We want our own robotic pool cleaner: corded, running on tracks, cleaning the floor, walls and waterline of in-ground pools. It comes with a two-wheeled caddy that carries the cleaner, its cord and its power supply. We sell online to people who look after their own pool, about 30,000 sets a year. I'd like to retail it near $900, so the landed cost has to stay around $230. Transport damage and returns eat our margin. No carton side may be over 1 m, and if the electrics fail I want to post one sealed unit, not take the whole machine back.

Pools go up to 12 x 6 m and 2 m deep, with the supply standing 3 m back from the middle of a long side. It should travel at 0.25 m/s or better, catch fine silt as well as leaves, hold 1 kg of wet debris, and be emptied without tools. Mains is 115 V, 150 W at most, and the supply needs IP44. Everything lives in chlorinated water and sun. People lift it out full of water, so the handle must take 200 N, and they will yank the cord, so allow 150 N there. The underwater electrics must hold 0.5 bar inside for our leak test. An 8 mm rod poked in from above must not reach the pump's blades.

Parked with everything on it, the set has to fit a shed bay 650 wide, 700 deep and 1,050 mm high, and weigh under 20 kg without the cord. A plastics moulder will build it. Their injection presses take parts up to 500 mm long, and their toolroom won't go beyond four side slides in one mould.

## Design

## What the pool and the owner ask

From a supply 3 m back, the far corner is √(9² + 6²) = 10.8 m away, plus 2 m down: about 13 m of cord. In water the cleaner should sink by only a few newtons, so the tracks need little pull until it breaks the surface at the waterline. The hard loads come from people: 200 N on the handle and 150 N on the cord.

## Choices that set the layout

| Question | Chosen | Passed over | Why |
|---|---|---|---|
| Driving two tracks | One gearmotor; the brush rollers carry torque across | A gearmotor per track | The second is 80 mm long and would fill the 84 mm beside the pump where the cord enters. It also adds seals and a bridge to a $230 product |
| Filter | Two pleated panels, 0.65 m² | Flat screens in the same openings | Flat screens give only 0.08 m², too little for fine silt |
| Housing | Centre shell and two end shells | One piece | Two of the centre's four slides draw out through its open ends; closed ends would trap them |
| Track tension | Loop moulded 1.1 % short | Sprung tensioner | More moving parts in dirty water |
| Caddy | Tray, back and two horns | One piece | 913 mm high and 600 deep, it would ship mostly air |

One motor means no differential steering. The handle does that job instead, but only on the wall.

## Tracks that also turn the brushes

The drive pulley has 12 teeth at 16.5 mm pitch, so 198 mm a turn; at 85 rpm that is 0.28 m/s. Its 2.2 N m at 31.5 mm radius gives 70 N of pull before friction, or about 7 kg held out of the water. The output is 2.2 × 8.9 = 20 W from a 25 W motor through 50:1.

The rollers have 10 teeth and turn at 102 rpm. Their 78 mm brushes stand 6.5 mm below the tracks, so the 0.8 mm fins must fold under the cleaner's small weight in water.

Stretching each 26 x 3.5 mm TPU band by 1.1 % gives about 91 mm² × 40 MPa × 0.011 = 40 N. An arch 1 mm over the lugs keeps the cogs in the drive pulley.

Every pulley has a 15 x 28 x 7 bearing under the middle of the track. At the 5 N m peak the track pulls 159 N. It wraps nearly half round each roller, so both runs can load a roller's post, with 318 N together. On a side cover's post, 15 mm from the ribs, that makes 318 × 15 / 500 mm³ = 9.5 MPa.

## Water up through the middle

The pump stands upright at the centre and blows upward, which presses the cleaner onto the floor or wall. Water enters by two slots in the bottom lid, passes the panels from inside to outside, and leaves through the roof. Flaps shut the slots when the pump stops. The chambers beside the motor box hold about 2 litres, enough for 1 kg of debris that packs to 0.5 kg a litre.

Twelve vanes and a ring over the impeller leave gaps of 7.2 mm at most. The outlet twists out by a bayonet, so weed can be cleared from the impeller. As that bares the blades even with the power on, a screw through the outlet's hood into a post on the roof locks the bayonet; clearing weed takes a screwdriver. A 5 N m twist puts 100 N on the post, which stands 50 mm out: 100 × 11.5 / 50 mm³ = 23 MPa, about half of ASA's strength.

## One sealed unit to post

Both motors and the control board share one box, hung from four screws. The drive shaft's cross pin drops into a ribbed hub. The pulley runs on its own bearing, so it stays behind when the box comes out.

At 0.5 bar the lid sees 0.05 × 253 × 96 = 1,210 N, or 87 N on each of 14 screws. The 3 mm O-ring sits in a 2.25 mm groove, a 25 % squeeze. Each shaft has two lip seals.

## A handle that floats and steers

The hollow bar keeps the cleaner upright in water. Each arm pivots on a slide that a sprung detent holds in one of three notches 42 mm apart. With the slides at opposite ends the handle lies about 12° askew, which makes the cleaner veer on the wall.

With 100 N an arm acting 13.75 mm from the slide's plate, the hollow 13 mm neck sees 1,375 / 180 = 7.6 MPa. All 200 N on one arm would make 15 MPa; acetal yields at about 60.

## Caddy and supply

The tray and back are longer than 500 mm, so they are blow-moulded, which also makes them light and tolerant of parcel handling. The supply sits in a recess of the back and the cord hangs on the horns above it.

The power unit is a bought potted switch-mode block of 850 g. Above it, two overlapping walls part the mains from the 24 V side.

## Pieces

| Pieces | Material | Process | What it asks of the shape |
|---|---|---|---|
| Tray, back, horns | HDPE | Blow moulding | Even skins, generous radii, a neck for the blow pin |
| Housing shells, side covers, outlet | ASA for sun | Injection | 2.5 mm walls, draft; one cover fits both sides |
| Handle halves | PP | Injection, welded | Two identical halves |
| Motor box, its lid | PP-GF30 | Injection | 3 mm walls; one pin forms each seal's bore and the motor's centring |
| Impeller | PA6-GF30 | Injection | Parting follows the blades |
| Pulleys, roller ends, slides, bushes, detents, lid latches, inlet flaps, relief plate | Acetal | Injection | Runs wet without grease |
| Filter carrier and frames, bottom lid, inlet cover, latch retainers | ABS | Injection | Open draws |
| Tracks | TPU | Injection | Moulded as an endless loop |
| Brushes, drain flaps | TPE | Injection | Four slides for the brush; studs strip from the core |
| Roller tubes | PVC | Sawn pipe | Cross-drilled |
| Supply case, switch panel | PC-ABS V0 | Injection | Tongue and groove for a sponge cord |
| Cord seal | EPDM | Rubber moulding | Plain cone |
| Motor gaskets; lid and switch gaskets | EPDM; foam | Die cutting | Flat |
| Motor plates | Stainless 316 | Stamping | Flat |
| Latch loops, springs | Stainless | Wire bending, coiling | Constant wire |
| Axle | Mild steel, zinc-plated | Cut bar | Chamfered ends |
| Wheel hubs, tyres | PP, natural rubber | Injection, pressing | Keys stop the tyre creeping |
| Control and timer boards | FR4 | Etched, placed | Flat, with four screw holes |

Motors, bearings, shaft seals, filter packs, connectors, power unit and screws are bought.

## Cord and wiring

The supply gives 25 V. At 5 A the cord's 0.39 ohm drops 2 V, so the cleaner gets 23 V.

The cord enters a side cover, runs down inside the housing, winds round three posts under the motor box and is pinched twice. Only then does it reach its tapered seal. A connector behind the seal lets the cord be changed without opening the box.

## Building and servicing

The motor box is closed and leak-tested first, in a vacuum chamber, as it has no air port. The shells are joined; pulleys, tracks and covers go on from the sides with the rollers between them; then the box rises in from below. Cord, outlet with its screw, handle, filter and lid follow.

The owner slides two latches to drop the lid and filter. A finger can then reach the blades from below, through the 16 mm between the box lid's screw bosses and the outlet's throat. A guard or a cut-out switch there isn't in the model yet and must be added. The brush mats unwrap from their tubes.

## Check against the brief

- **Cord reach, 13 m:** met. About 10¾ turns of 231 mm mean radius are 15.6 m.
- **Speed, 0.25 m/s:** likely, but to be measured. At 23 V the 24 V motor gives about 0.28 × 23 / 24 = 0.27 m/s; if it falls short, the gearbox needs a lower ratio.
- **Floor, walls and waterline:** to be tested; on the floor for coverage too, as the handle steers only on the wall. The balance is delicate: it should sink by only about 0.4 kg, so it must be weighed under water and the float resized if that is off.
- **Fine silt and leaves:** to be tested, with 5 micron paper and 88 x 34 mm inlets.
- **1 kg of debris, emptied without tools:** emptying is met by the two latches. The 2 litres suffice for silt; wet leaves pack looser, so a fill test must show whether the chambers have to grow.
- **115 V, 150 W:** met in normal running; 25 V × 5 A + 8 W lost = 133 W. To be measured at peak load: the supply could give 8 A, or 200 W before losses, so the control board's program holds the total to 5.5 A by slowing the pump, which makes 25 × 5.5 + 9 = 147 W. The 9 W lost is an estimate, so the mains draw must be measured at that limit, and the limit lowered if it passes 150 W; the pump may then slow while the tracks pull hard, so the wall test must cover that.
- **IP44:** to be tested.
- **Chlorine and sun:** to be tested.
- **Handle, 200 N:** the slide necks have ample margin; cover and weld to be tested.
- **Cord, 150 N:** to be tested.
- **0.5 bar:** to be tested. The lid bows between its screws and gives up part of the O-ring's squeeze; how much must be worked out, and the lid's ribs raised if too little is left.
- **8 mm rod:** met with the outlet in place, 7.2 mm.
- **Shed bay:** met; 553 wide, 913 high and 600 deep, or about 690 with the handle swung forward.
- **Under 20 kg without cord:** 17.25 kg estimated, to be weighed.
- **Carton side, 1 m:** met by the pieces; the longest is 870 mm.
- **Transport damage:** open. Cartons and padding must be drawn, then drop-tested with the set inside.
- **One sealed unit to post:** met for the underwater electrics, though taking the box out needs a screwdriver and a pin spanner. The supply is posted by itself.
- **Press and slide limits:** met. The longest injected part is the 430 mm handle half, and no mould has over four slides.
- **$230:** not costed; moulds, bought parts, labour and freight must be priced for 30,000 sets a year. The single drive motor, the shared cover and handle tools, and the missing tensioners serve it.

Two trade-offs remain. Changing a track means taking the motor box out first, because the cover's screws are reached from inside. An owner who builds the caddy at home needs a mallet for its tight axle.

design.py (build123d, millimetres) builds the pieces and their assembly, and ends with product, the parts list, where each made piece names the folder of its shop programs. Part 1 of 3:

FILE: design.py
"""Corded, tracked robotic pool cleaner with its supply, standing on its two-wheeled caddy."""
import functools
import math

from build123d import *


# ---------------------------------------------------------------- sizes: cleaner (z = 0 under the tracks)
WALL, DRAFT, LEAST_DRAFT = 2.5, 1.0, 0.6
GRIP = 0.08  # interference of the press fits

# Housing
RIM_Z, TOP_Z = 20, 275
SKIRT_Y, KNEE_Y = 105, 146
GATE_X = 34  # the centre shell is gated at its rim
ARCH = [(SKIRT_Y, 68, 12), (KNEE_Y, 90, 14), (KNEE_Y, 160, 100), (81, TOP_Z, 55)]  # y, z, radius
CENTRE_X, COLLAR_X, END_X = 120, 112, 153
BAY_X = END_X - WALL
END_OUTSIDE = [(COLLAR_X, 0, 0), (126, 0.2, 0.4), (137, 0.4, 3), (146, 1, 10), (151, 2.5, 19), (END_X, 5, 28)]  # x, drawn in at the skirt, at the top
END_INSIDE = [(COLLAR_X - 1, 2.4, 2.4), (126, 2.7, 2.9), (136.2, 2.9, 5.4), (144.2, 3.4, 11.8), (148.7, 4.4, 20), (BAY_X, 6.5, 28.5)]
DRAIN_X, DRAIN_SIZE, DRAIN_Z = (-68, 0, 68), (56, 15), 37
STUDS, STUD_D = [(32 * k, 54) for k in range(-3, 4)], 3.5  # x, z
OUTLET_HOLE_D, BAYONET_Z, BAYONET_TURN = 65.4, TOP_Z - 4, 35
LOOP_WIRE, LOOP_Y, LOOP_LOW, LOOP_HIGH, LOOP_BEND, LOOP_HOOK = 2.5, 9, 7.35, 56, 3.75, 13
LOOP_X = BAY_X - LOOP_WIRE / 2
HUB_HOLE_D, CARRIER_STOPS = 25.2, (-82, -66, 66, 82)

# Side covers, a domed shield over two ears: height, half length, depth from the rim, corner, crown
COVER_X, COVER_TOP_Z = 121, 279
SHIELD_ROWS = [(7, 80, 83.5, 16, 6), (30, 100, 85, 24, 9), (60, 122, 85.5, 33, 11), (90, 141, 85, 40, 11), (122, 151, 83.5, 46, 12), (152, 150, 79.5, 46, 13), (172, 144, 74, 45, 12),
               (190, 135, 69.5, 42, 10.5), (210, 124, 65, 40, 9), (232, 112, 60, 38, 9), (252, 100, 54, 34, 9), (266, 87, 45, 28, 8), (275, 71, 34, 22, 6), (280, 52, 20, 14, 4)]
EAR_ROWS = [(4, 170, 77.5, 10, 1), (14, 182, 79.5, 11, 1), (32, 188.5, 80, 12, 1), (52, 185, 80, 15, 1.5), (70, 175, 79.5, 22, 2), (90, 166, 77.5, 34, 4), (104, 161, 73.5, 42, 7), (118, 147, 64, 44, 8)]
FENDER_Z, NOSE_Z = 93, 71  # lower edges over the brush and over the track
BRACE_L, BRACE_T, BRACE_PITCH = 84, 1.6, 7  # ribs round and between the bearing posts
CORD_Z, CORD_HOLE_D, CORD_PAD = 178, 12, (188.5, 195.5)
GROMMET_L = CORD_PAD[1] - CORD_PAD[0]
# Crescents pressed into each half of the shield (y, z of tip, lower edge, tip, upper edge): the gill at its corner and the crease round the handle's slot
CRESCENTS, CRESCENT_DEPTH = [[(147, 136), (128, 144), (100, 155), (128, 149.5)], [(94, 246), (61, 185), (10, 146), (57.5, 188)]], 1

# Tracks, rollers and pulleys
TRACK_X, TRACK_W = 163, 26
BAND, LUG_H, COG_H, COG_W, COG_FLANK = 3.5, 4.5, 3, 5, 15
TRACK_STRETCH, GUARD_GAP, GUARD_ARC = 1.3, 1, 110  # the loop is so much short of each wheel, 1.1 % in all, which gives 40 N
PITCH, ROLLER_TEETH, DRIVE_TEETH = 16.5, 10, 12
ROLLER_R, DRIVE_R = (teeth * PITCH / (2 * math.pi) for teeth in (ROLLER_TEETH, DRIVE_TEETH))  # to the middle of the band
ROLLER_Y, ROLLER_Z = 156, ROLLER_R + BAND / 2 + LUG_H
DRIVE_Z, IDLER_Y, IDLER_Z = 120, 69, 102  # the way round is 54 pitches
IDLER_R = DRIVE_R - BAND / 2 - COG_H
FLANGE_X = 160
THRUST_X, HUB_X = FLANGE_X - 1, 143  # ends of the end shell's thrust collars and of the drive pulley's hub
DRUM_L = TRACK_X + TRACK_W - FLANGE_X
BEARING_BORE, BEARING_D, BEARING_W = 15, 28, 7  # size 6902, under the middle of the track
BEARING_X = TRACK_X + (TRACK_W - BEARING_W) / 2
SHOULDER_X, SHOULDER_D = BEARING_X + BEARING_W, 17.5
POST_NOSE, POST_LANDS, BOSS_SOCKET = 4, 6, 3
TUBE_D, TUBE_WALL = 48, 6
SLEEVE_L, END_SCREW_X, END_PILOT = 12, 154, 2.3
BRUSH_L, BRUSH_R, BRUSH_FINS, BRUSH_ROWS, FIN_T = 294, 39, 16, 22, 0.8
BRUSH_BORE, BRUSH_SKIN, DOVETAILS, SEAM_GAP, DOG_W, DOG_L = 47, 2.5, 11, 0.9, 5, 5
IDLERS = [(-IDLER_Y, IDLER_Z), (IDLER_Y, IDLER_Z)]
ROLLERS = [(-ROLLER_Y, ROLLER_Z), (ROLLER_Y, ROLLER_Z)]
# The seven screws of a cover: y, z, and the x at which the bosses of cover and end shell meet
COVER_SCREWS = [(-75, 36, 180), (75, 36, 180), (-92, 178, 168), (92, 178, 168), (0, 234, 163), *[(*at, SHOULDER_X) for at in IDLERS]]

# Handle: sections of one side (inner x and z, outer x and z, half depth; z over the pivot)
PIVOT_Y, PIVOT_Z, PIVOT_D = -42, 208, 10
ARM_X, NECK_D = 188, 13
EYE_W, EYE_ROCK, BUSH_L, FLOAT_FLOOR = 3.5, 13, 13.5, 160  # each eye rocks 13 degrees for the diagonal settings
ARM_ROWS = [(195, -15, 205, -15, 7), (191, -11, 208, -11, 12), (189, 0, 210, 0, 16), (189, 25, 211, 25, 18), (186, 60, 212, 60, 21), (179, 100, 213, 100, 25),
            (169, 135, 214, 135, 29), (160, 168, 214, 168, 32)]
FLOAT_ROWS = [(159, 168, 215, 168, 33), (158, 172, 215, 200, 34), (155, 176, 206, 232, 35), (150, 178, 179, 247, 35), (140, 178, 146, 250, 35),
              (120, 177, 120, 248, 34), (95, 180, 95, 242, 30), (72, 187, 72, 233, 23), (55, 194, 55, 228, 17)]
GRIP_Z, GRIP_D, HANDLE_WALL = 211, 30, 2
ELBOW_X, ELBOW_Z, SEAM_W, SEAM_DEPTH = 183, 195, 1, 0.5  # the seam round each elbow
SLIDE_X, SLIDE_PLATE_X, SLIDE_W, DETENT_D, DETENT_H = 156, 173, 14, 8, 2.5
DETENT_SPRING = dict(wire=0.8, outer=5, active_coils=11, free_length=24, fitted_length=20)
DETENT_SEAT_X = END_X + 4.5

# Outlet
HOOD_SIZE, HOOD_Z, WING_Z, DISH_R, NOZZLE_D, VANES = (166, 122), TOP_Z + 14, TOP_Z + 25, 46, 59, 12
THROAT_Z, VANE_Z, VANE_RING = 216, (274, 286), (20.5, 22.3)  # no gap passes more than 7.5 mm, so a child's finger stays out
LUG_R, LUG_W = 38, 14
BLEED_W, BLEED_H = 4, 4.5  # two notches let the air out from under the roof, so that the cleaner sinks
PIPS, PIP_H = [(-36.3, 0), (36.3, 0)], 0.4  # detents of the bayonet
LOCK_AT, LOCK_POST_D = (0, -50), 8  # a screw into this post of the roof locks the bayonet

# Motor box
BOX_X, BOX_Y, BOX_LOW, BOX_TOP, BOX_WALL = 126, 47.5, 88, 188, 3
BOX_FLANGE, FLANGE_T = (2 * 136, 2 * 58), 5
SIDE_SCREW_X, SIDE_SCREW_Y, END_SCREW = (-102, -51, 0, 51, 102), 54, (132, 25)
BOX_SCREWS = [*[(x, v * SIDE_SCREW_Y) for x in SIDE_SCREW_X for v in (-1, 1)], *[(u * END_SCREW[0], v * END_SCREW[1]) for u in (-1, 1) for v in (-1, 1)]]
MOUNT_X, MOUNT_Y, MOUNT_NUT_Z = 129, 51, 193.65  # the box hangs from four brackets
MOUNTS = [(u * MOUNT_X, v * MOUNT_Y) for u in (1, -1) for v in (-1, 1)]
SEAL_CORD, SEAL_GROOVE = 3, (4, 2.25)
SEAL_PATH = (2 * BOX_X + 1, 2 * BOX_Y + 1, 12)
MOTOR_SQUARE, PLATE_SIZE, PLATE_HOLE, PLATE_T, GASKET_T, SQUEEZED = 28, 44, 26, 1.21, 2.5, 2
SPACER_D, SPACER_L, WASHER_T = 6, 6, 1  # steel sleeves round the motors' screws set the gaskets' squeeze
SEAT_T = SPACER_L - SQUEEZED
MOTOR_HOLES = [(u * MOTOR_SQUARE / 2, v * MOTOR_SQUARE / 2) for u in (-1, 1) for v in (-1, 1)]
GEARBOX_X = BOX_X - SEAT_T
DRIVE_PILOT_D, PUMP_PILOT_D, PILOT_L, PILOT_PLAY = 17, 14, 3, 0.1  # each pilot shares its core pin with the seals' bore
GEAR_D, GEARBOX_L, DRIVE_MOTOR_L, GEAR_RATIO = 52, 34, 46, 50
DRIVE_SHAFT_D, DRIVE_SEAL_D, PIN_X, PIN_D, PIN_L = 10, 19, 148, 3, 18
PUMP_D, PUMP_L, PUMP_SHAFT_D, PUMP_SEAL_D, SEAL_W = 76, 88, 8, 16, 5
PUMP_Z, LID_TOP = BOX_TOP, BOX_TOP + BOX_WALL
IMPELLER_Z, IMPELLER_H, IMPELLER_R, BLADES, BLADE_SWEEP, BLADE_T, SHAFT_FLAT = 222, 22, 28.5, 3, 100, 2.4, 3
GLAND_AT, GLAND_Z, GLAND_THREAD, GLAND_TAP, LEAD_D = (66, 18), 108, 20, 11, 7
GLAND_DEPTH, PLUG_THREAD_L, CORD_SEAL_L, BULKHEAD_Z, BULKHEAD_D = 13.5, 8.5, 10.6, 142, 8
RELIEF_AT, RELIEF_Z, RELIEF_SPAN, RELIEF_LOOP, RELIEF_GAP, RELIEF_POST_D = (102, 14), 80, 32, 7, 5.5, 7
RIB_INSET = 7  # the rib round the box's floor
PROBE_AT, PROBE_Z, PROBE_SPAN = (100, -26), 100, 15  # water sensor on the floor of the box
BOARD_X, BOARD_Z, BOARD_SIZE, BOARD_T = 81, 180, (82, 76), 1.6
BOARD_HOLES = [(u * 36, v * 33) for u in (-1, 1) for v in (-1, 1)]
CORD_JACK, DRIVE_JACK, JACK_PITCH = (-20.6, -26), (-14.6, 30), 3.96  # first pins of the JST VH sockets
PUMP_JACK, PUMP_PITCH, PROBE_JACK, SIGNAL_PITCH = (-32, -12), 5, (35, 1), 2.5  # first pins of an XT30 and a JST XH socket

# Filter
CARRIER_X, CARRIER_Y, CARRIER_LOW, CARRIER_TOP = 145, 100, 20.3, 168
SADDLE_Y, SADDLE_Z = 55, 70.5
PANEL_IN, PANEL_OUT, PANEL_RIM, PLEATS = 80, 96, 2.2, 86
PANEL_X, PANEL_TOP, BEAD_Z = CARRIER_X - WALL - 0.3, CARRIER_TOP - WALL - 0.2, 31
PANEL_LIP = (136, 101.1, 21.6)  # x, y, z of the lip by which a clogged panel bears on the skirt

# Bottom lid
LID_Z, LID_X, LID_Y = 15, 161, 106
LID_FACE = LID_Z + WALL
LID_LEDGE, LID_LEDGE_Z = (156, 104.5), 16.2  # it shuts the housing's corners behind the lid's notches
FENCE_SIZE, FENCE_Z, FENCE_ROOT_R = (272, 153), 48, 1  # the fence inside the gasket keeps the lid flat between its latches
LID_GASKET, LID_GASKET_T = ((293, 201, 4), (276, 158, 6)), 4
INLET_X, INLET_SIZE, HINGE_Y, HINGE_Z, HINGE_D = 46, (88, 34), 24, 42, 4
FLAP_L, FLAP_NECK, FLAP_OPEN = 44, 24, 28.6
POSTS, POST_D, ROOF_Z = [(x, y) for x in (-36, 36) for y in (-34, 34)], 9, 64
LATCH_TRAVEL, LATCH_SEAT_X, LATCH_SCREW_X, LATCH_PEGS = 11, 105, 100, [(140, -12.1), (140, 12.1)]
LATCH_LOW, LATCH_Y = LOOP_LOW + LOOP_WIRE / 2, 10.5
TONGUE_W, TONGUE_TIP, DRAW_IN = 10, 153, 0.6  # the tongue is short, so that its ramp doesn't lock
LATCH_SPRING = dict(wire=0.5, outer=5, active_coils=14, free_length=28, fitted_length=21)

# ---------------------------------------------------------------- sizes: caddy (z = 0 on the floor)
SKIN, TRAY_SKIN = 3, 4  # blow-moulded walls
CLEANER_Z = 57
TRAY_X, TRAY_FRONT, TRAY_REAR, TRAY_TOP = 230, -204, 346, 182
TRAY_SIDE = [(TRAY_FRONT, 0, 10), (60, 0, 400), (300, 20, 40), (TRAY_REAR, 135, 30), (TRAY_REAR - 1, TRAY_TOP, 10), (226, TRAY_TOP + 2, 10), (180, 88, 70),
             (28, 82, 16), (12, 50, 14), (-26, 50, 14), (-44, 78, 16), (-112, 76, 22), (-138, 40, 22), (TRAY_FRONT + 1, 42, 10)]  # y, z, radius
TROUGH_X, KERB_H = 207, 3
TONGUE_X, TONGUE_Z, BACK_Y, BACK_TOP = 108, 46, 243, 912
BACK_FRONT = [(TONGUE_X, 0, 0), (TONGUE_X, TRAY_TOP, 8), (228, TRAY_TOP, 14), (228, 390, 700), (118, BACK_TOP, 75)]  # x, z, radius
BACK_SIDE = [(BACK_Y, TONGUE_Z, 16), (BACK_Y, 440, 900), (357, BACK_TOP + 20, 0), (397, BACK_TOP + 20, 0), (TRAY_REAR, 400, 1500), (TRAY_REAR, 140, 30), (308, TONGUE_Z, 20)]
HAND_SLOT = (92, 796, 882, 36)  # half width, from, to, radius
SHELF_Z, RECESS_Y, RECESS_TOP = 256, 294, 690
LEDGE_X, LEDGE_Y = 100, 223  # the shelf runs on under the supply's bulge
HORN_X, HORN_W, HORN_Y, HORN_LOW, HORN_HIGH, HEEL_TOP, SLOT_TOP = 120, 36, 336, 604, 690, 714, 728
HORN_SIDE = [(HORN_Y, HORN_LOW, 8), (HORN_Y, HEEL_TOP, 8), (306, HEEL_TOP - 0.5, 8), (298, HORN_HIGH - 0.8, 8), (236, HORN_HIGH - 2, 30), (150, 676, 18), (108, 764, 8), (74, 750, 8),
             (100, 690, 60), (108, 630, 10), (244, HORN_LOW - 1.6, 40)]
HORN_SCREW_Z, HORN_NECK_D, TACK_OFF, HORN_SPACER_L = 664, 11, 4, 8
AXLE_Y, WHEEL_R, AXLE_D = 275, 80, 12
WHEEL_X, WHEEL_W, HUB_R, SPOKES = 233, 34, 54, 8
STRETCH = 1.1  # the tyre is 2 % under its rim
AXLE_L = 2 * (WHEEL_X + WHEEL_W + 8)
BLOW_PIN_D = 20

# Supply (its origin is the middle of its rear lower edge, and it faces -y)
SUPPLY_X, SUPPLY_H, SUPPLY_SPLIT, FRAME_Y, LOBE_Y = 110, 228, -18, -42, -66
SUPPLY_GRIP = (69, 169, 202, 10)  # half width, from, to, radius
SUPPLY_BULGE = [(0, -9, 0), (-104, -9, 0), (-116, 78, 12), (-78, 152, 14), (-40, 167, 0), (0, 167, 0)]  # y, z, radius
DESK_LOW, DESK_HIGH, BULGE_X, DESK_X = (-76, 98), (-38, 183), 68, 88
SUPPLY_SCREWS = [(side * x, z, y) for x, z, y in ((88, 200, -24), (94, 98, -54), (94, 16, -48)) for side in (-1, 1)]  # x, z, y of the joint
SOCKET_Z, SOCKET_D, MAINS_D = 48, 20, 16
STANDOFF_Y, FUSE_AT, BARRIER_X, BARRIER_Y = -10.5, (-62, 128), -44, -56  # a wall from each half parts the mains from the 24 V side
UNIT_Z, UNIT_SIZE, UNIT_BODY, UNIT_FLANGE = 58, (180, 63, 36), 163, 1.6
UNIT_HOLES = [(u * 86, v * 20) for u in (-1, 1) for v in (-1, 1)]
TIMER_AT, TIMER_SIZE = (42, 138), (70, 42)
TIMER_HOLES = [(u * 31, v * 16) for u in (-1, 1) for v in (-1, 1)]
IN_JACK, OUT_JACK, KEYPAD_JACK = (14, -13), (14, 11), (-6, 15)
# The joint of the halves: a tongue squeezes a sponge cord by 35 % in a groove. From and to inside the skin, and depth
CASE_TONGUE, CASE_GROOVE, CASE_RIM, CASE_CORD = (1.4, 2.5, 2.5), (1.2, 3.2, 3.8), 4.2, 2
SWITCH_PLATE, SWITCH_SCREWS = (32, 66), [(0, -28), (0, 28)]
SWITCH_GASKET, SWITCH_WINDOW, FOAM_T, FOAM_GAP = (29, 66, 3), (21, 43, 2), 2, 1.3


# ---------------------------------------------------------------- features
def spot(axis, u, v, w):
    """The point at (u, v) of a sketch that is square to the axis, w along it."""
    return Vector({"x": (w, u, v), "y": (u, w, v), "z": (u, v, w)}[axis])


def seat(axis, w, at, way=1):
    """A place on the axis, with its z along it or against it."""
    return Plane(spot(axis, *at, w), x_dir=(0, 0, 1) if axis != "z" else (1, 0, 0), z_dir=spot(axis, 0, 0, way)).location


def outline(axis, w, corners, grow=0):
    """A closed sketch through corners (u, v, radius), moved outward by grow."""
    points = [Vector(c[0], c[1]) for c in corners]
    sense = math.copysign(1, sum(a.cross(b).Z for a, b in zip(points, points[1:] + points[:1])))
    runs = []
    for k, corner in enumerate(corners):
        into, out = (points[k] - points[k - 1]).normalized(), (points[(k + 1) % len(points)] - points[k]).normalized()
        turn = math.atan2(into.cross(out).Z, into.dot(out))
        normal = Vector(into.Y + out.Y, -into.X - out.X).normalized() * sense
        tip = points[k] + normal * (grow / math.cos(turn / 2))
        convex = math.copysign(1, turn * sense)
        radius = max(corner[2] + grow * convex, 0.3) if len(corner) > 2 and corner[2] else 0
        leg = radius * abs(math.tan(turn / 2))
        run = [tip - into * leg, tip - normal * (convex * radius * (1 / math.cos(turn / 2) - 1)), tip + out * leg] if radius else [tip]
        runs.append([spot(axis, p.X, p.Y, w) for p in run])
    edges = []
    for run, following in zip(runs, runs[1:] + runs[:1]):
        if len(run) == 3:
            edges.append(Edge.make_three_point_arc(*run))
        if (following[0] - run[-1]).length > 1e-6:
            edges.append(Edge.make_line(run[-1], following[0]))
    return Wire(edges)


def rect(u0, u1, v0, v1, radius=0):
    return [(u0, v0, radius), (u1, v0, radius), (u1, v1, radius), (u0, v1, radius)]


def centred(u, v, width, height, radius=0):
    return rect(u - width / 2, u + width / 2, v - height / 2, v + height / 2, radius)


def both_sides(corners):
    """Completes the right half of an outline with its mirror image."""
    return [*corners, *[(-c[0], *c[1:]) for c in reversed(corners)]]


def lean(length, draft=DRAFT):
    return abs(length) * math.tan(math.radians(draft))


def prism(axis, start, end, corners, draft=0, grow=0):
    """The outline extruded along the axis; a positive draft narrows it toward the end."""
    if not draft:
        return Solid.extrude(Face(outline(axis, start, corners, grow)), spot(axis, 0, 0, end - start))
    return Solid.make_loft([outline(axis, start, corners, grow), outline(axis, end, corners, grow - lean(end - start, draft))], ruled=True)


def rod(axis, start, end, at, d, draft=0):
    plane, length = Plane(spot(axis, *at, start), z_dir=spot(axis, 0, 0, end - start)), abs(end - start)
    return Solid.make_cone(d / 2, d / 2 - lean(length, draft), length, plane) if draft else Solid.make_cylinder(d / 2, length, plane)


def turned(corners):
    """The outline (radius, z, corner radius) revolved about z."""
    return Solid.revolve(Face(outline("y", 0, corners)), 360, Axis.Z)


def around(shape, count, first=0):
    return [shape.rotate(Axis.Z, first + 360 * k / count) for k in range(count)]


def rounded(solid, radius, pick=None):
    """The solid with its sharp edges rounded, or those of the face that pick gives."""
    return solid.fillet(radius, pick(solid.faces()).edges() if pick else creases(solid))


def lowest(axis):
    return lambda faces: faces.sort_by(axis)[0]


def highest(axis):
    return lambda faces: faces.sort_by(axis)[-1]


def pad(axis, start, end, *outlines, draft=0, grow=0, mode=Mode.ADD):
    add([prism(axis, start, end, corners, draft, grow) for corners in outlines], mode=mode)


def boss(axis, start, end, places, d, draft=0, mode=Mode.ADD):
    add([rod(axis, start, end, at, d, draft) for at in places], mode=mode)


pocket = functools.partial(pad, mode=Mode.SUBTRACT)
trim = functools.partial(pad, mode=Mode.INTERSECT)
bore = functools.partial(boss, mode=Mode.SUBTRACT)
remove = functools.partial(add, mode=Mode.SUBTRACT)
ORIGIN = [(0, 0)]


def creases(part):
    """The sharp outside edges of a part."""
    seen, found = {}, []
    for face in part.faces():
        for edge in face.edges():
            if edge in seen:
                a, b = (side.normal_at(edge @ 0.5) for side in (face, seen[edge]))
                if a.dot(b) < 0.99 and a.cross(b).dot(edge % 0.5) > 0:
                    found.append(edge)
            seen[edge] = face
    return found


def eased(rows, count):
    """Rows at even steps, on curves that pass through the given ones and never overshoot them."""
    steps = [math.dist(a[:4], b[:4]) for a, b in zip(rows, rows[1:])]
    rates = [[(v - u) / h for u, v in zip(a, b)] for a, b, h in zip(rows, rows[1:], steps)]
    slopes = [rates[0], *([2 * p * q / (p + q) if p * q > 0 else 0 for p, q in zip(a, b)] for a, b in zip(rates, rates[1:])), rates[-1]]
    out = []
    for i in range(count):
        s, k = i * sum(steps) / (count - 1), 0
        while k < len(steps) - 1 and s > steps[k]:
            s, k = s - steps[k], k + 1
        t, h = s / steps[k], steps[k]
        out.append([(1 + 2 * t) * (1 - t) ** 2 * a + t * (1 - t) ** 2 * h * p + t * t * (3 - 2 * t) * b + t * t * (t - 1) * h * q
                    for a, b, p, q in zip(rows[k], rows[k + 1], slopes[k], slopes[k + 1])])
    return out


# ---------------------------------------------------------------- caddy
TRAY_NECK = (170, 150)  # x, z of the blow pin's hole in the rear face
BACK_NECK = (0, 285)  # x, y of the blow pin's hole under the tongue


def blow_neck(axis, face, length, at, d, inset, blend=0.9):
    """A stub round the blow pin, rounded on the inside."""
    flare = [(d / 2 + 0.1, -inset), (d / 2 - inset, -inset, blend * inset)] if inset else []
    r = d / 2 + 0.1 if inset else d / 2
    add(seat(axis, face, at, math.copysign(1, length)) * turned([(0, -6), (r, -6), *flare, (d / 2 - inset, abs(length) + inset), (0, abs(length) + inset)]))


@functools.cache
def tray_form(inset=0):
    with BuildPart() as form:
        pad("x", -TRAY_X - 5, TRAY_X + 5, TRAY_SIDE, grow=-inset)
        trim("z", -1, 200, rect(-TRAY_X, TRAY_X, -300, 400), draft=DRAFT, grow=-inset)
        fillet(creases(form.part), 8 - 0.85 * inset)
        pocket("z", -1, 200, rect(-TONGUE_X - 1, TONGUE_X + 1, BACK_Y - 0.5, 420, 12), draft=-LEAST_DRAFT, grow=inset)
        fillet(creases(form.part), 5 - 0.8 * inset)
        for floor, plan in ((CLEANER_Z + KERB_H, rect(-TROUGH_X, TROUGH_X, -230, 204, 24)), (30, rect(-208, 208, -185, -142, 18)), (26, rect(-154, 154, -178, 196, 20))):
            remove(rounded(prism("z", floor - inset, 230, plan, draft=-2, grow=inset), 6 + inset, lowest(Axis.Z)))
            fillet(creases(form.part), 5 - 0.8 * inset)
        lane = TRACK_X + TRACK_W - 0.5
        remove(rounded(prism("z", CLEANER_Z - inset, CLEANER_Z + 12, rect(-lane, lane, -230, 184, 8), draft=-2, grow=inset), 1.5 + 0.85 * inset, lowest(Axis.Z)))
        blow_neck("y", TRAY_REAR - 0.3, 3, TRAY_NECK, BLOW_PIN_D, inset)
    return form.part


def make_tray():
    with BuildPart() as tray:
        add(tray_form())
        remove(tray_form(TRAY_SKIN))
        bore("x", -TRAY_X - 1, TRAY_X + 1, [(AXLE_Y, WHEEL_R)], AXLE_D - 0.1)
    return tray.part


@functools.cache
def back_form(inset=0):
    with BuildPart() as recess:
        pad("z", 200, 800, both_sides([(76, 334, 0), (215, 214, 0)]), grow=inset)
        trim("x", -300, 300, [(200, SHELF_Z - 0.9, 0), (RECESS_Y, SHELF_Z, 0), (RECESS_Y, 500, 300), (324, RECESS_TOP - 6, 0), (200, RECESS_TOP + 10, 0)], grow=inset)
        fillet([e for e in creases(recess.part) if e.center().Y > 225], 6 + inset)
    with BuildPart() as form:
        pad("y", TRAY_REAR + 60, 200, both_sides(BACK_FRONT), draft=DRAFT, grow=lean(60) - inset)
        trim("x", -250, 250, BACK_SIDE, grow=-inset)
        half, low, high, radius = HAND_SLOT
        pocket("y", 420, 280, rect(-half, half, low, high, radius), draft=-2, grow=inset - 1.5)
        fillet(creases(form.part), 12 - inset)
        add(rounded(prism("y", BACK_Y + 10, LEDGE_Y + inset, rect(-LEDGE_X, LEDGE_X, SHELF_Z - 36, SHELF_Z + 40, 16), draft=2, grow=-inset), 9 - inset, lowest(Axis.Y)))
        root = [e for e in form.edges() if abs(e.center().Y - BACK_Y - inset) < 0.01 and abs(e.center().X) < LEDGE_X + 1 and abs(e.center().Z - SHELF_Z) < 45]
        fillet(root, 7 + inset)
        remove(recess.part)
        for x in (-HORN_X, HORN_X):
            seat = prism("y", HORN_Y + inset, 240, rect(x - HORN_W / 2 - 0.2, x + HORN_W / 2 + 0.2, HORN_LOW, SLOT_TOP, 5), draft=-DRAFT, grow=inset)
            remove(rounded(seat, 4 + inset, highest(Axis.Y)))
            cone = rod("y", HORN_Y + TACK_OFF - inset, 400, (x, HORN_SCREW_Z), 30 + 1.74 * inset, draft=-8)  # tack-off for the horn's screw
            remove(rounded(cone, 1 + inset, lowest(Axis.Y)))
        fillet([e for e in creases(form.part) if abs(e.center().Y - HORN_Y - SKIN) > 2], 6 - inset)
        if inset:
            fillet([e for e in creases(form.part) if abs(e.center().Y - HORN_Y - SKIN) < 2], 2.4)
        blow_neck("z", TONGUE_Z, -3, BACK_NECK, BLOW_PIN_D, inset)
    return form.part


def make_back():
    with BuildPart() as back:
        add(back_form())
        remove(back_form(SKIN))
        bore("x", -TRAY_X, TRAY_X, [(AXLE_Y, WHEEL_R)], AXLE_D - 0.1)
        bore("y", HORN_Y - 1, HORN_Y + 8, [(-HORN_X, HORN_SCREW_Z), (HORN_X, HORN_SCREW_Z)], HORN_NECK_D + 0.5)
    return back.part


@functools.cache
def horn_form(inset=0):
    with BuildPart() as form:
        add(rounded(prism("x", 0, HORN_W / 2 - inset, HORN_SIDE, draft=DRAFT, grow=-inset), 6 - inset, highest(Axis.X)))
        mirror(about=Plane.YZ)
        blow_neck("y", HORN_Y, TACK_OFF + HORN_SPACER_L - 0.3, (0, HORN_SCREW_Z), HORN_NECK_D, inset, blend=1)  # it takes the screw
    return form.part


def make_horn():
    with BuildPart() as horn:
        add(horn_form())
        remove(horn_form(SKIN))
    return horn.part


def make_axle():
    with BuildPart() as axle:
        Cylinder(AXLE_D / 2, AXLE_L)
        chamfer(axle.edges().filter_by(GeomType.CIRCLE), 1)
    return axle.part


def tyre_keys(play=0):
    """Ribs of the rim that keep the tyre from creeping round."""
    return around(prism("z", WHEEL_W - 3, 2, rect(HUB_R - 2, HUB_R + 1.2, -1.5, 1.5), draft=DRAFT, grow=play), SPOKES, 180 / SPOKES)


def make_wheel_hub():
    """z = 0 is the inner face."""
    web = 12
    with BuildPart() as hub:
        add(turned([(AXLE_D / 2 + 0.15, web + 1), (AXLE_D / 2 + 0.3, 0), (9.3, 0), (9.5, web), (HUB_R - 3, web), (HUB_R - 2.7, 2), (HUB_R - 0.3, 2), (HUB_R, WHEEL_W - 6), (HUB_R, WHEEL_W - 3), (HUB_R + 2, WHEEL_W - 3), (HUB_R + 2, WHEEL_W - 0.5, 1),
                    (HUB_R - 2.6, WHEEL_W - 0.5, 1), (HUB_R - 3, web + WALL), (18, web + WALL), (17.7, WHEEL_W - 3), (15.7, WHEEL_W - 3), (15.4, web + WALL), (9.5, web + WALL), (9.2, WHEEL_W), (AXLE_D / 2 + 0.35, WHEEL_W)]))
        add(around(prism("z", web + 1, WHEEL_W - 4, rect(16.5, HUB_R - 1.5, -1.5, 1.5), draft=DRAFT), SPOKES))
        add(around(prism("z", web + 1, 3, rect(8, HUB_R - 1.5, -1, 1), draft=DRAFT), SPOKES))
        add(tyre_keys())
    return hub.part


def make_tyre():
    with BuildPart() as tyre:
        add(turned([(HUB_R - 0.3 - STRETCH, 2), (WHEEL_R, 2, 5), (WHEEL_R, WHEEL_W - 1, 7), (HUB_R + 2 - STRETCH, WHEEL_W - 1), (HUB_R + 2 - STRETCH, WHEEL_W - 3), (HUB_R - STRETCH, WHEEL_W - 3), (HUB_R - STRETCH, WHEEL_W - 6)]))
        remove(around(prism("z", 1, WHEEL_W - 7, [(HUB_R + 5, -5, 1.5), (WHEEL_R - 6, -6.8, 1.5), (WHEEL_R - 6, 6.8, 1.5), (HUB_R + 5, 5, 1.5)], draft=DRAFT), 24))  # cored from the inner side
        remove(tyre_keys(0.05))
        for low, high in ((0, 10), (WHEEL_W - 10, WHEEL_W)):
            remove(around(prism("z", low, high, rect(WHEEL_R - 1.5, WHEEL_R + 2, -1.5, 1.5)), 24, 7.5))
    return tyre.part


# ---------------------------------------------------------------- supply
SUPPLY_OUTLINE = both_sides([(SUPPLY_X, 0, 8), (SUPPLY_X, SUPPLY_H, 30)])
DESK_SLOPE = math.degrees(math.atan2(DESK_HIGH[0] - DESK_LOW[0], DESK_HIGH[1] - DESK_LOW[1]))


def desk(side):
    """The middle of a sloping shoulder, z pointing out of it."""
    return Pos(side * DESK_X, (DESK_LOW[0] + DESK_HIGH[0]) / 2, (DESK_LOW[1] + DESK_HIGH[1]) / 2) * Rot(90 - DESK_SLOPE, 0, 0)


def grip_hole(end, inset, draft=3):
    half, low, high, radius = SUPPLY_GRIP
    return prism("y", SUPPLY_SPLIT, end, rect(-half, half, low, high, radius), draft=-draft, grow=inset)


def supply_step(inset, depth, draft):
    """All that lies further than inset from the case's skin, just behind the joint."""
    return prism("y", SUPPLY_SPLIT, SUPPLY_SPLIT + depth, SUPPLY_OUTLINE, draft=draft, grow=-inset) - grip_hole(SUPPLY_SPLIT + depth, inset, draft)


def supply_band(outer, inner, depth):
    """A tongue or a groove, round the case and round its hand hole."""
    return supply_step(outer, depth, DRAFT) - supply_step(inner, depth, -DRAFT)


@functools.cache
def supply_front_form(inset=0):
    shoulder = [(0, -9, 0), (LOBE_Y, -9, 0), (LOBE_Y, 78, 0), (*DESK_LOW, 5), (*DESK_HIGH, 0), (0, DESK_HIGH[1], 0)]
    shell = prism("y", SUPPLY_SPLIT, -130, SUPPLY_OUTLINE, draft=DRAFT, grow=-inset)
    with BuildPart() as form:
        add(rounded(prism("y", SUPPLY_SPLIT, FRAME_Y + inset, SUPPLY_OUTLINE, draft=DRAFT, grow=-inset), 7 - inset, lowest(Axis.Y)))
        add(shell & prism("x", -120, 120, shoulder, grow=-inset))
        add(shell & prism("x", -120, 120, SUPPLY_BULGE, grow=-inset) & prism("y", 0, -130, rect(-BULGE_X - 2, BULGE_X + 2, -20, 200), draft=2, grow=-inset))
        remove(grip_hole(-60, inset))
    return form.part


BARRIER_LOW = UNIT_Z + UNIT_SIZE[1] / 2 + 1


def make_supply_front(drilled=True):
    with BuildPart() as room:
        add(supply_front_form(WALL))
        for x, z, y in SUPPLY_SCREWS:
            bore("y", y, -80, [(x, z)], 7, draft=-DRAFT)
        pocket("y", BARRIER_Y + 4, -120, rect(BARRIER_X + 2, BARRIER_X + 3.1, BARRIER_LOW, 170), draft=-LEAST_DRAFT)
    with BuildPart() as case:
        add(supply_front_form())
        remove(room.part)
        add(supply_band(*CASE_TONGUE))
        for x, z, y in SUPPLY_SCREWS:
            bore("y", y, y - 15, [(x, z)], 2.9, draft=LEAST_DRAFT)
        bore("y", LOBE_Y + 5, LOBE_Y - 1, [(-DESK_X, SOCKET_Z)], MAINS_D + 0.4)
        bore("y", LOBE_Y + 5, LOBE_Y - 1, [(DESK_X, SOCKET_Z)], SOCKET_D + 0.4)
        middle = desk(1).position.Z
        pocket("y", -40, -110, centred(-DESK_X, middle, 20, 36, 2), centred(DESK_X, middle + 3, 12, 10, 2), draft=-DRAFT)
        if drilled:
            remove([desk(-1) * rod("z", 1, -5, at, 3.4) for at in SWITCH_SCREWS])
    return case.part


@functools.cache
def supply_rear_form(inset=0, floor=0):
    with BuildPart() as form:
        add(rounded(prism("y", SUPPLY_SPLIT, -floor, SUPPLY_OUTLINE, draft=DRAFT, grow=-inset), 5 - floor, highest(Axis.Y)))
        remove(grip_hole(5, inset))
    return form.part


def make_supply_rear():
    """All that is inside is."""
    posts = [FUSE_AT, *[(TIMER_AT[0] + x, TIMER_AT[1] + z) for x, z in TIMER_HOLES], *[(x, UNIT_Z + z) for x, z in UNIT_HOLES]]
    top = SUPPLY_GRIP[1] - CASE_RIM + 0.2
    with BuildPart() as case:
        add(supply_rear_form())
        remove([supply_rear_form(CASE_RIM, WALL), supply_band(*CASE_GROOVE)])
        for x, z, y in SUPPLY_SCREWS:
            boss("y", -1, y, [(x, z)], 13.6, draft=DRAFT)
            bore("y", 0, y + WALL, [(x, z)], 9.6, draft=DRAFT)
            bore("y", y + WALL, y, [(x, z)], 3.9)
        boss("y", -1, STANDOFF_Y, posts, 6.4, draft=DRAFT)
        bore("y", STANDOFF_Y, -1.8, posts, END_PILOT)
        add(prism("y", -1, BARRIER_Y, rect(BARRIER_X - 1.15, BARRIER_X + 1.15, BARRIER_LOW, top), draft=LEAST_DRAFT)
            & prism("x", BARRIER_X - 2, BARRIER_X + 2, [(0, BARRIER_LOW), (0, top), (-34, top), (BARRIER_Y, top - 9), (BARRIER_Y, BARRIER_LOW)]))
        pad("y", -1, -40, *[rect(BARRIER_X, BARRIER_X + 8, z - 1, z + 1) for z in (105, 145)], draft=LEAST_DRAFT)
    return case.part


def make_switch_panel():
    """The rails under its edges set the gasket's squeeze."""
    width, length = SWITCH_PLATE
    with BuildPart() as panel:
        pad("z", 0, 2, centred(0, 0, width, length, 3))
        pad("z", 1, 8, centred(-11, 0, 2.4, 48, 1), centred(11, 0, 2.4, 48, 1), draft=2)
        pad("z", 0, -FOAM_GAP, *[centred(side * (width / 2 - 0.6), 0, 1.2, length - 8) for side in (-1, 1)])
        pocket("z", 0, 2, centred(0, 0, 13, 19.3))
        bore("z", 0, 2, SWITCH_SCREWS, 3.2)
    return panel.part


def make_switch_gasket():
    """Closed-cell EPDM foam, squeezed 35 %."""
    with BuildPart() as gasket:
        with BuildSketch():
            RectangleRounded(*SWITCH_GASKET)
            RectangleRounded(*SWITCH_WINDOW, mode=Mode.SUBTRACT)
            with Locations(*SWITCH_SCREWS):
                Circle(1.6, mode=Mode.SUBTRACT)
        extrude(amount=FOAM_T)
    return gasket.part


def make_timer_board():
    with BuildPart() as board:
        pad("z", 0, BOARD_T, centred(0, 0, *TIMER_SIZE))
        bore("z", 0, BOARD_T, TIMER_HOLES, 3.2)
    return board.part


# ---------------------------------------------------------------- housing
def arch(bottom=0, low=0, high=0):
    """The housing's outline across x, drawn in by low at the skirt and by high at the top."""
    skirt, chin, knee, crown = ARCH
    return both_sides([(SKIRT_Y - low, bottom, 0), (skirt[0] - low, skirt[1] + 0.6 * low, skirt[2]), (chin[0] - low, chin[1] + 0.6 * low, chin[2] - low),
                       (knee[0] - low - 0.15 * (high - low), knee[1] - 0.3 * high, knee[2] - high), (crown[0] - 0.55 * high, crown[1] - high, crown[2] - high)])


def make_centre_shell():
    notch = prism("z", BAYONET_Z - 1, TOP_Z + 1, rect(0, LUG_R + 0.6, -LUG_W / 2 - 0.6, LUG_W / 2 + 0.6), draft=2)
    with BuildPart() as shell:
        pad("x", 0, CENTRE_X, arch())
        pad("x", COLLAR_X - WALL, CENTRE_X, arch(), grow=2.4)
        pocket("x", COLLAR_X, 0, arch(-9), draft=LEAST_DRAFT, grow=-2.3)
        pocket("x", COLLAR_X, CENTRE_X, arch(-9), draft=-DRAFT, grow=0.05)
        mirror(about=Plane.YZ)
        split(bisect_by=Plane.XY.offset(RIM_Z))
        for side in (-1, 1):
            pocket("y", side * (SKIRT_Y - 5), side * (SKIRT_Y + 1), *[centred(x, DRAIN_Z, *DRAIN_SIZE, 3) for x in DRAIN_X], draft=-2)
            bore("y", side * (SKIRT_Y - 5), side * (SKIRT_Y + 1), STUDS, STUD_D)
        boss("z", TOP_Z - 2, BAYONET_Z, ORIGIN, 2 * LUG_R + 8)
        bore("z", BAYONET_Z - 1, TOP_Z + 1, ORIGIN, OUTLET_HOLE_D, draft=-DRAFT)
        remove(around(notch, 2, BAYONET_TURN))
        bore("z", BAYONET_Z, BAYONET_Z + PIP_H + 0.1, PIPS, 2.8, draft=50)
        boss("z", TOP_Z - 1, HOOD_Z - WALL, [LOCK_AT], LOCK_POST_D, draft=DRAFT)
        bore("z", HOOD_Z - WALL, TOP_Z + 1, [LOCK_AT], END_PILOT)
        add(around(prism("z", BAYONET_Z + 1, BAYONET_Z - 2.5, rect(OUTLET_HOLE_D / 2 + 1, LUG_R + 2, -LUG_W / 2 - 2.2, -LUG_W / 2 - 0.2)), 2))  # stops of the bayonet
    return shell.part


def end_form(rows, bottom):
    return Solid.make_loft([outline("x", x, arch(bottom, low, high)) for x, low, high in rows], ruled=True)


def rim_limit():
    """All that lies above the end shell's rim, which has its draft."""
    return prism("x", LID_X + 1, COLLAR_X, rect(-200, 200, RIM_Z, 300), draft=LEAST_DRAFT)


def bearing_post(straight, cone, tip):
    """z = 0 is its shoulder. A cone leads in, and narrow lands crush to the bore, so the acetal ring isn't stretched."""
    r, end = (BEARING_BORE + GRIP) / 2, straight + cone
    flutes = (rod("z", 0, end, (0, 0), BEARING_BORE + 2) - rod("z", 0, end, (0, 0), BEARING_BORE - 0.8, draft=DRAFT)).cut(*around(prism("z", 0, end, rect(5, 10, -1, 1)), POST_LANDS))
    return turned([(0, 0), (r, 0), (r, straight), (tip / 2, end), (0, end)]) - flutes


def track_guard():
    """An arch close over the lugs: the cogs can't lift out of the drive pulley."""
    r, half = DRIVE_R + BAND / 2 + LUG_H + GUARD_GAP, math.radians(GUARD_ARC / 2)
    ends, centre = (END_X - 1, TRACK_X + TRACK_W - 4), (0, DRIVE_Z)
    fan = both_sides([(3, DRIVE_Z + 3 / math.tan(half)), (60, DRIVE_Z + 60 / math.tan(half)), (60, DRIVE_Z + 60)])
    return (rod("x", *ends, centre, 2 * (r + 2.1), draft=LEAST_DRAFT) - rod("x", *ends, centre, 2 * (r - 0.2), draft=-LEAST_DRAFT)) & prism("x", *ends, fan, draft=DRAFT)


def make_end_shell():
    hooks = [(-LOOP_Y, LOOP_HIGH), (LOOP_Y, LOOP_HIGH)]
    with BuildPart() as shell:
        add(end_form(END_OUTSIDE, 0))
        pad("x", 144, LID_X + 1, rect(1.2 - SKIRT_Y, SKIRT_Y - 1.2, RIM_Z - 2, RIM_Z + 3), draft=LEAST_DRAFT)
        remove(end_form(END_INSIDE, -9))
        add(rim_limit(), mode=Mode.INTERSECT)
        # Five bosses end in flared sockets, which locate the cover by its own bosses
        add([rod("x", END_X - 1, x + BOSS_SOCKET, (y, z), 14.5, draft=DRAFT) for y, z, x in COVER_SCREWS[:5]])
        remove([rod("x", x, x + BOSS_SOCKET, (y, z), 8.65, draft=-15) for y, z, x in COVER_SCREWS[:5]])
        boss("x", END_X - 1, BEARING_X, IDLERS, SHOULDER_D + 1, draft=DRAFT)
        add([seat("x", BEARING_X, at) * bearing_post(BEARING_W - 0.8, 0.8, BEARING_BORE - 1.2) for at in IDLERS])
        add(track_guard())
        remove([rod("x", x - WALL, BAY_X - 1, (y, z), 10.2 if (y, z) in IDLERS else 9.4, draft=-DRAFT) for y, z, x in COVER_SCREWS])
        remove([rod("x", x - WALL, x, (y, z), 4.6) for y, z, x in COVER_SCREWS])
        # Brackets of the motor box, each with a slot that grips its nut and a flared cheek that steers the box's flange
        for side in (-1, 1):
            y, tip, edge = side * MOUNT_Y, MOUNT_X - 5.5, BOX_FLANGE[1] / 2 + 0.1
            cheek = [(edge, LID_TOP + 2.4), (edge + 2.4, LID_TOP + 2.4), (edge + 2.4, BOX_TOP - 3), (edge + 5.4, BOX_TOP - 11), (edge + 3, BOX_TOP - 11), (edge, BOX_TOP - 3)]
            pad("x", BAY_X + 1, COLLAR_X + 2, [(side * u, z) for u, z in cheek], draft=LEAST_DRAFT)
            pad("x", BAY_X + 1, tip, rect(y + side * 5, side * (edge + 1.2), LID_TOP - 0.16, LID_TOP + 2.4), draft=LEAST_DRAFT)
            pad("x", BAY_X + 1, tip, rect(y - 6.2, y + 6.2, LID_TOP - 0.16, LID_TOP + 10), draft=LEAST_DRAFT)
            add(prism("x", BAY_X + 1, MOUNT_X, centred(y, LID_TOP + 16, 2, 16), draft=LEAST_DRAFT) & prism("y", y - 2, y + 2, [(BAY_X + 1, LID_TOP + 9), (MOUNT_X + 4, LID_TOP + 9), (BAY_X + 1, LID_TOP + 22)]))
            nut = rect(y - 3.54, y + 3.54, MOUNT_NUT_Z - 0.1, MOUNT_NUT_Z + 3.5)
            pocket("x", tip, MOUNT_X + 4.2, nut, draft=LEAST_DRAFT)
            pocket("x", tip, tip + 1.2, nut, draft=25, grow=0.4)
            pocket("x", tip, MOUNT_X + 2.4, rect(y - 2.4, y + 2.4, LID_TOP - 1, LID_TOP + 7.7), draft=LEAST_DRAFT)
            pocket("x", END_X, MOUNT_X + 6.8, rect(y - 3.8, y + 3.8, LID_TOP + 2.2, LID_TOP + 7.2), draft=LEAST_DRAFT)
        # Collars that keep the pulleys on their bearings; the drive pulley's hub passes through the middle one
        add([rod("x", END_X - 1, THRUST_X, at, 30.4, draft=DRAFT) - rod("x", END_X - 1, THRUST_X, at, 26, draft=-DRAFT) for at in (*IDLERS, (0, DRIVE_Z))])
        boss("x", BAY_X + 1, BAY_X - 3.5, [(0, DRIVE_Z)], 31, draft=DRAFT)
        bore("x", BAY_X - 3.5, END_X, [(0, DRIVE_Z)], HUB_HOLE_D, draft=-LEAST_DRAFT)
        boss("x", END_X - 1, BAY_X + GROMMET_L, [(0, CORD_Z)], 17, draft=DRAFT)  # its grommet shuts the pump's chamber
        bore("x", BAY_X, BAY_X + GROMMET_L, [(0, CORD_Z)], CORD_HOLE_D, draft=-DRAFT)
        # Gussets that hold the filter carrier down against the pump's suction
        slope = prism("y", -100, 100, [(BAY_X + 1, CARRIER_TOP - 1), (CARRIER_X - 9, CARRIER_TOP - 1), (CARRIER_X - 9, CARRIER_TOP + 5), (BAY_X + 1, CARRIER_TOP + 24)])
        add([prism("x", BAY_X + 1, CARRIER_X - 8, centred(y, CARRIER_TOP + 13, 2, 26), draft=LEAST_DRAFT) & slope for y in CARRIER_STOPS])
        boss("x", END_X - 1, THRUST_X, hooks, 6.5, draft=DRAFT)
        bore("x", BAY_X, THRUST_X, hooks, LOOP_WIRE - GRIP)
        pocket("x", BAY_X, END_X, *[rect(y - 1.5, y + 1.5, z - 4.5, z) for y, z in hooks])
        # Guides and notched rail of the handle's slide
        reach = 14 - PIVOT_Y
        pad("x", END_X - 1, SLIDE_PLATE_X - 0.2, *[centred(0, PIVOT_Z + side * (SLIDE_W / 2 + 1.3), 2 * reach, 2.4) for side in (-1, 1)], draft=LEAST_DRAFT)
        notches = (-reach, PIVOT_Y, 0, -PIVOT_Y, reach)
        pad("z", PIVOT_Z - 1, PIVOT_Z + 1, *[[(END_X - 1, y0 + 0.6), (END_X + DETENT_H, y0 + 1.6 + DETENT_H), (END_X + DETENT_H, y1 - 1.6 - DETENT_H), (END_X - 1, y1 - 0.6)]
                                             for y0, y1 in zip(notches, notches[1:])])
    return shell.part


def cover_section(z, half, depth, corner, crown):
    side = [(half, 0), (half - 1.2, 0.6 * (depth - crown - corner / 2)), (half - 0.12 * corner - 1, depth - crown - 0.15 * corner), (half - 1.3 * corner, depth - 0.7 * crown), (0.3 * half, depth)]
    poles = [(COVER_X + x, y, z) for y, x in both_sides(side)]
    return Wire([Edge.make_bspline(poles, [0, 0, 0, 0, 1, 2, 3, 4, 5, 6, 7, 7, 7, 7], 3), Edge.make_line(poles[-1], poles[0])])


def cover_loft(rows, inset):
    sections = []
    for k, (z, half, depth, corner, crown) in enumerate(rows):
        a, b = rows[max(k - 1, 0)], rows[min(k + 1, len(rows) - 1)]
        front, side = (math.atan2(a[i] - b[i], b[0] - a[0]) for i in (1, 2))
        drop = inset * math.sin(side)
        sections.append(cover_section(z - (drop if k else inset), half - (inset - drop * math.sin(front)) / math.cos(front), depth - inset * math.cos(side), corner - inset, crown))
    return Solid.make_loft(sections)


@functools.cache
def cover_form(inset=0):
    under = prism("x", COVER_X + 60, 220, rect(-250, 250, -50, SHIELD_ROWS[0][0] + inset), draft=-DRAFT)  # a ledge joins the shield's foot to the ears' wall
    with BuildPart() as form:
        add([cover_loft(eased(SHIELD_ROWS, 20), inset) - under, cover_loft(eased(EAR_ROWS, 12), inset)])
        trim("x", COVER_X - 1, 220, rect(-250, 250, -50, COVER_TOP_Z - inset), draft=1.5)
    return form.part


def cover_openings(less=0):
    """Room for the brushes and the tracks."""
    return [prism("x", COVER_X - 5, x - less, rect(-250, 250, -50, z - less), draft=2) for x, z in ((FLANGE_X + 1, FENDER_Z), (TRACK_X + TRACK_W + 1.5, NOSE_Z))]


WELL_X, HANDLE_WELL = SLIDE_PLATE_X + 3.2 + WALL, centred(0, PIVOT_Z - 2, 122, 28, 13.5)


def crescent(points, side):
    tip, lower, tail, upper = (spot("x", side * y, z, COVER_X + 5) for y, z in points)
    face = Face(Wire([Edge.make_three_point_arc(tip, lower, tail), Edge.make_three_point_arc(tail, upper, tip)]))
    return Solid.extrude(face, (100, 0, 0)) - Pos(-0.85 * CRESCENT_DEPTH, -side * 0.6 * CRESCENT_DEPTH, 0) * cover_form()

def make_side_cover():
    axles, slot = [*ROLLERS, (0, DRIVE_Z)], centred(0, PIVOT_Z, NECK_D - 2 * PIVOT_Y, NECK_D + 0.5, NECK_D / 2)
    braces = [centred(*at, *size) for at in axles for size in ((BRACE_L, BRACE_T), (BRACE_T, BRACE_L))]
    beams = [centred(0, ROLLER_Z + k * BRACE_PITCH, 2 * ROLLER_Y, BRACE_T) for k in (-1, 0, 1)]
    uprights = [rect(k * BRACE_PITCH - BRACE_T / 2, k * BRACE_PITCH + BRACE_T / 2, ROLLER_Z + BRACE_PITCH, DRIVE_Z + BRACE_L / 2) for k in (-1, 0, 1)]
    with BuildPart() as fittings:
        boss("x", SHOULDER_X, 210, axles, SHOULDER_D, draft=-DRAFT)
        add([seat("x", SHOULDER_X, at, -1) * bearing_post(BEARING_W, POST_NOSE, 12.8) for at in axles])
        for y, z, x in COVER_SCREWS:
            boss("x", x, 210, [(y, z)], 8.4, draft=-DRAFT)
        pad("x", SHOULDER_X, 210, *[centred(*at, *size) for at in IDLERS for size in ((SHOULDER_D, 1.4), (1.4, SHOULDER_D))], draft=-LEAST_DRAFT)
        pad("x", TRACK_X + TRACK_W + 2, 210, *braces, *beams, *uprights, draft=-LEAST_DRAFT)  # they carry the track's pull from post to post
        pad("x", WELL_X - WALL, 210, HANDLE_WELL, draft=-3, grow=WALL)
        boss("x", CORD_PAD[0], 210, [(0, CORD_Z)], 19)
    with BuildPart() as cover:
        add(cover_form())
        remove([crescent(points, side) for points in CRESCENTS for side in (-1, 1)])
        remove(cover_form(WALL).cut(*fittings.solids()))
        remove([opening.cut(*fittings.solids()) for opening in cover_openings()])
        boss("x", CORD_PAD[0] + 1, CORD_PAD[1], [(0, CORD_Z)], 18, draft=5)
        holes = [rod("x", BEARING_X - POST_NOSE, 201 if z == DRIVE_Z else 197, (y, z), 10.8, draft=LEAST_DRAFT) for y, z in axles]
        holes += [rod("x", x, 198 if z < DRIVE_Z else x + 11.5, (y, z), 3.5, draft=LEAST_DRAFT) for y, z, x in COVER_SCREWS]
        remove([*holes, prism("x", WELL_X, 210, HANDLE_WELL, draft=-3), prism("x", SLIDE_PLATE_X, 200, slot, draft=-DRAFT), rod("x", 180, 200, (0, CORD_Z), CORD_HOLE_D, draft=-DRAFT)])
    return cover.part


def make_drain_flap():
    """z = 0 lies on the skirt, and y runs upward from the row of studs."""
    low = DRAIN_Z - DRAIN_SIZE[1] / 2 - 5 - STUDS[0][1]
    stud = turned([(0, 1), (STUD_D / 2, 1), (STUD_D / 2, -3.5), (2.3, -3.5), (1.4, -6), (1.2, -8.5), (0, -8.5)])
    with BuildPart() as flap:
        pad("z", 0, 1.5, rect(-107, 107, low, 5, 3))
        pad("z", 1, 2.8, rect(-105, 105, -4, 4, 2))
        pad("z", 2.8, 3.8, *[centred(16 * k, 0, 8, 6, 1) for k in range(-6, 7)], draft=5)
        with Locations(*[(x, 0) for x, _ in STUDS]):
            add(stud)
    return flap.part


def make_latch_loop():
    with BuildPart() as loop:
        with BuildLine() as path:
            side = [(LOOP_X + LOOP_HOOK, LOOP_Y, LOOP_HIGH), (LOOP_X, LOOP_Y, LOOP_HIGH), (LOOP_X, LOOP_Y, LOOP_LOW)]
            FilletPolyline(*side, *[(x, -y, z) for x, y, z in reversed(side)], radius=LOOP_BEND)
        with BuildSketch(Plane(side[0], z_dir=(-1, 0, 0))):
            Circle(LOOP_WIRE / 2)
        sweep(path=path.line)
    return loop.part


@functools.cache
def hood_form(inset=0):
    with BuildPart() as wing:
        add(Solid.make_loft([outline("z", HOOD_Z - 1 - inset, rect(20, 78 - inset / 2, -38 + inset / 2, 38 - inset / 2, 6)),
                             outline("z", WING_Z - inset, rect(20, 55 - inset / 2, -24 + inset / 2, 24 - inset / 2, 6))], ruled=True))
        bore("z", HOOD_Z - 6, WING_Z + 1, ORIGIN, 2 * (DISH_R + inset), draft=-5)
    with BuildPart() as form:
        add(rounded(prism("z", TOP_Z, HOOD_Z - inset, centred(0, 0, *HOOD_SIZE, 26), draft=8, grow=-inset), 3.5 - inset, highest(Axis.Z)))
        trim("z", TOP_Z, HOOD_Z, centred(0, 0, *HOOD_SIZE, 26), draft=LEAST_DRAFT, grow=-0.25)
        add(around(wing.part, 2))
    return form.part


def bayonet_window():
    return prism("z", BAYONET_Z, WING_Z, rect(NOZZLE_D / 2 + 2, LUG_R + 0.3, -LUG_W / 2 - 0.3, LUG_W / 2 + 0.3), draft=-LEAST_DRAFT)


def make_outlet():
    r, (low, high) = NOZZLE_D / 2, VANE_Z
    with BuildPart() as outlet:
        add(hood_form())
        rim = turned([(DISH_R + 0.6, HOOD_Z - 1), (DISH_R + 1.5, WING_Z - 2), (DISH_R + 3, WING_Z - 2), (DISH_R + 3.3, HOOD_Z - 1)])
        add(rim & prism("z", HOOD_Z - 1, WING_Z, rect(-60, 60, 22, 60)))  # the dish's rim joins the wings at the rear
        remove(hood_form(WALL))
        bore("z", HOOD_Z - 4, HOOD_Z + 1, ORIGIN, NOZZLE_D + 2)
        add(turned([(r, high), (r + 0.3, WING_Z - 1), (r + 2.6, WING_Z - 1), (r + 3.2, HOOD_Z - 1), (r + 2.4, THROAT_Z), (r + 0.8, THROAT_Z)]))
        add(turned([(0, high), (7, high), (6.8, low), (5.2, low), (5, high - 2), (0, high - 2)]))
        add(around(prism("z", high, low, rect(6, r + 1, -0.9, 0.9), draft=DRAFT), VANES, 180 / VANES))
        add(turned([(VANE_RING[0], high), (VANE_RING[1], high), (VANE_RING[1] - 0.2, low), (VANE_RING[0] + 0.2, low)]))
        add(around(prism("z", BAYONET_Z - WALL, BAYONET_Z, rect(r + 1.5, LUG_R, -LUG_W / 2, LUG_W / 2, 1)), 2))
        remove(around(bayonet_window(), 2))
        fence = prism("z", HOOD_Z - 1, TOP_Z + 0.5, rect(r + 0.6, LUG_R + 3, -9.8, 9.8), draft=DRAFT) - prism("z", HOOD_Z - 1, TOP_Z + 0.5, rect(0, LUG_R + 1.2, -8, 8), draft=-DRAFT)
        bleed = prism("z", TOP_Z, TOP_Z + BLEED_H, rect(LUG_R, LUG_R + 4, -BLEED_W / 2, BLEED_W / 2), draft=DRAFT)
        add(around(fence - bleed, 2, BAYONET_TURN))  # they cover the shell's notches, so that the pump draws little water there
        boss("z", BAYONET_Z, BAYONET_Z + PIP_H, PIPS, 2.6, draft=50)
        bore("z", HOOD_Z - 4, HOOD_Z + 1, [LOCK_AT], 3.2)
        pocket("z", HOOD_Z - 3, WING_Z, *[centred(x, y, 15, 3, 1.2) for x in (-66, 66) for y in (-12, 0, 12)], draft=-2)
    return outlet.part


# ---------------------------------------------------------------- handle (z = 0 is the pivot)
def handle_section(x0, z0, x1, z1, deep, inset):
    """Half an oval, from the inner to the outer edge of the handle."""
    middle, across = Vector(x0 + x1, 0, z0 + z1) / 2, Vector(x1 - x0, 0, z1 - z0) / 2
    across, deep = across - across.normalized() * inset, Vector(0, deep - inset, 0)
    poles = [middle + across * a + deep * b for a, b in ((-1, 0), (-0.985, -0.45), (-0.6, -1.02), (0.6, -1.02), (0.985, -0.45), (1, 0))]
    return Wire([Edge.make_bspline(poles, [0, 0, 0, 0, 1, 2, 3, 3, 3, 3], 3), Edge.make_line(poles[-1], poles[0])])


@functools.cache
def handle_form(inset=0):
    """The front half of the handle, solid."""
    neck, low, _, high, deep = FLOAT_ROWS[-1]
    neck += 1.5 * inset
    arm, bulb = (ARM_ROWS[1:], [ARM_ROWS[-1], *FLOAT_ROWS[1:-1], (neck, low - 1, neck, high + 1, deep + 1)]) if inset else (ARM_ROWS, FLOAT_ROWS)
    with BuildPart() as form:
        for rows in (arm, bulb):
            side = Solid.make_loft([handle_section(*row, inset) for row in eased(rows, 16)])
            add([side, side.mirror(Plane.YZ)])
        add(rod("x", -neck, neck, (0, GRIP_Z), GRIP_D - 2 * inset).split(Plane.XZ))
    return form.part


DOWEL_X = 44
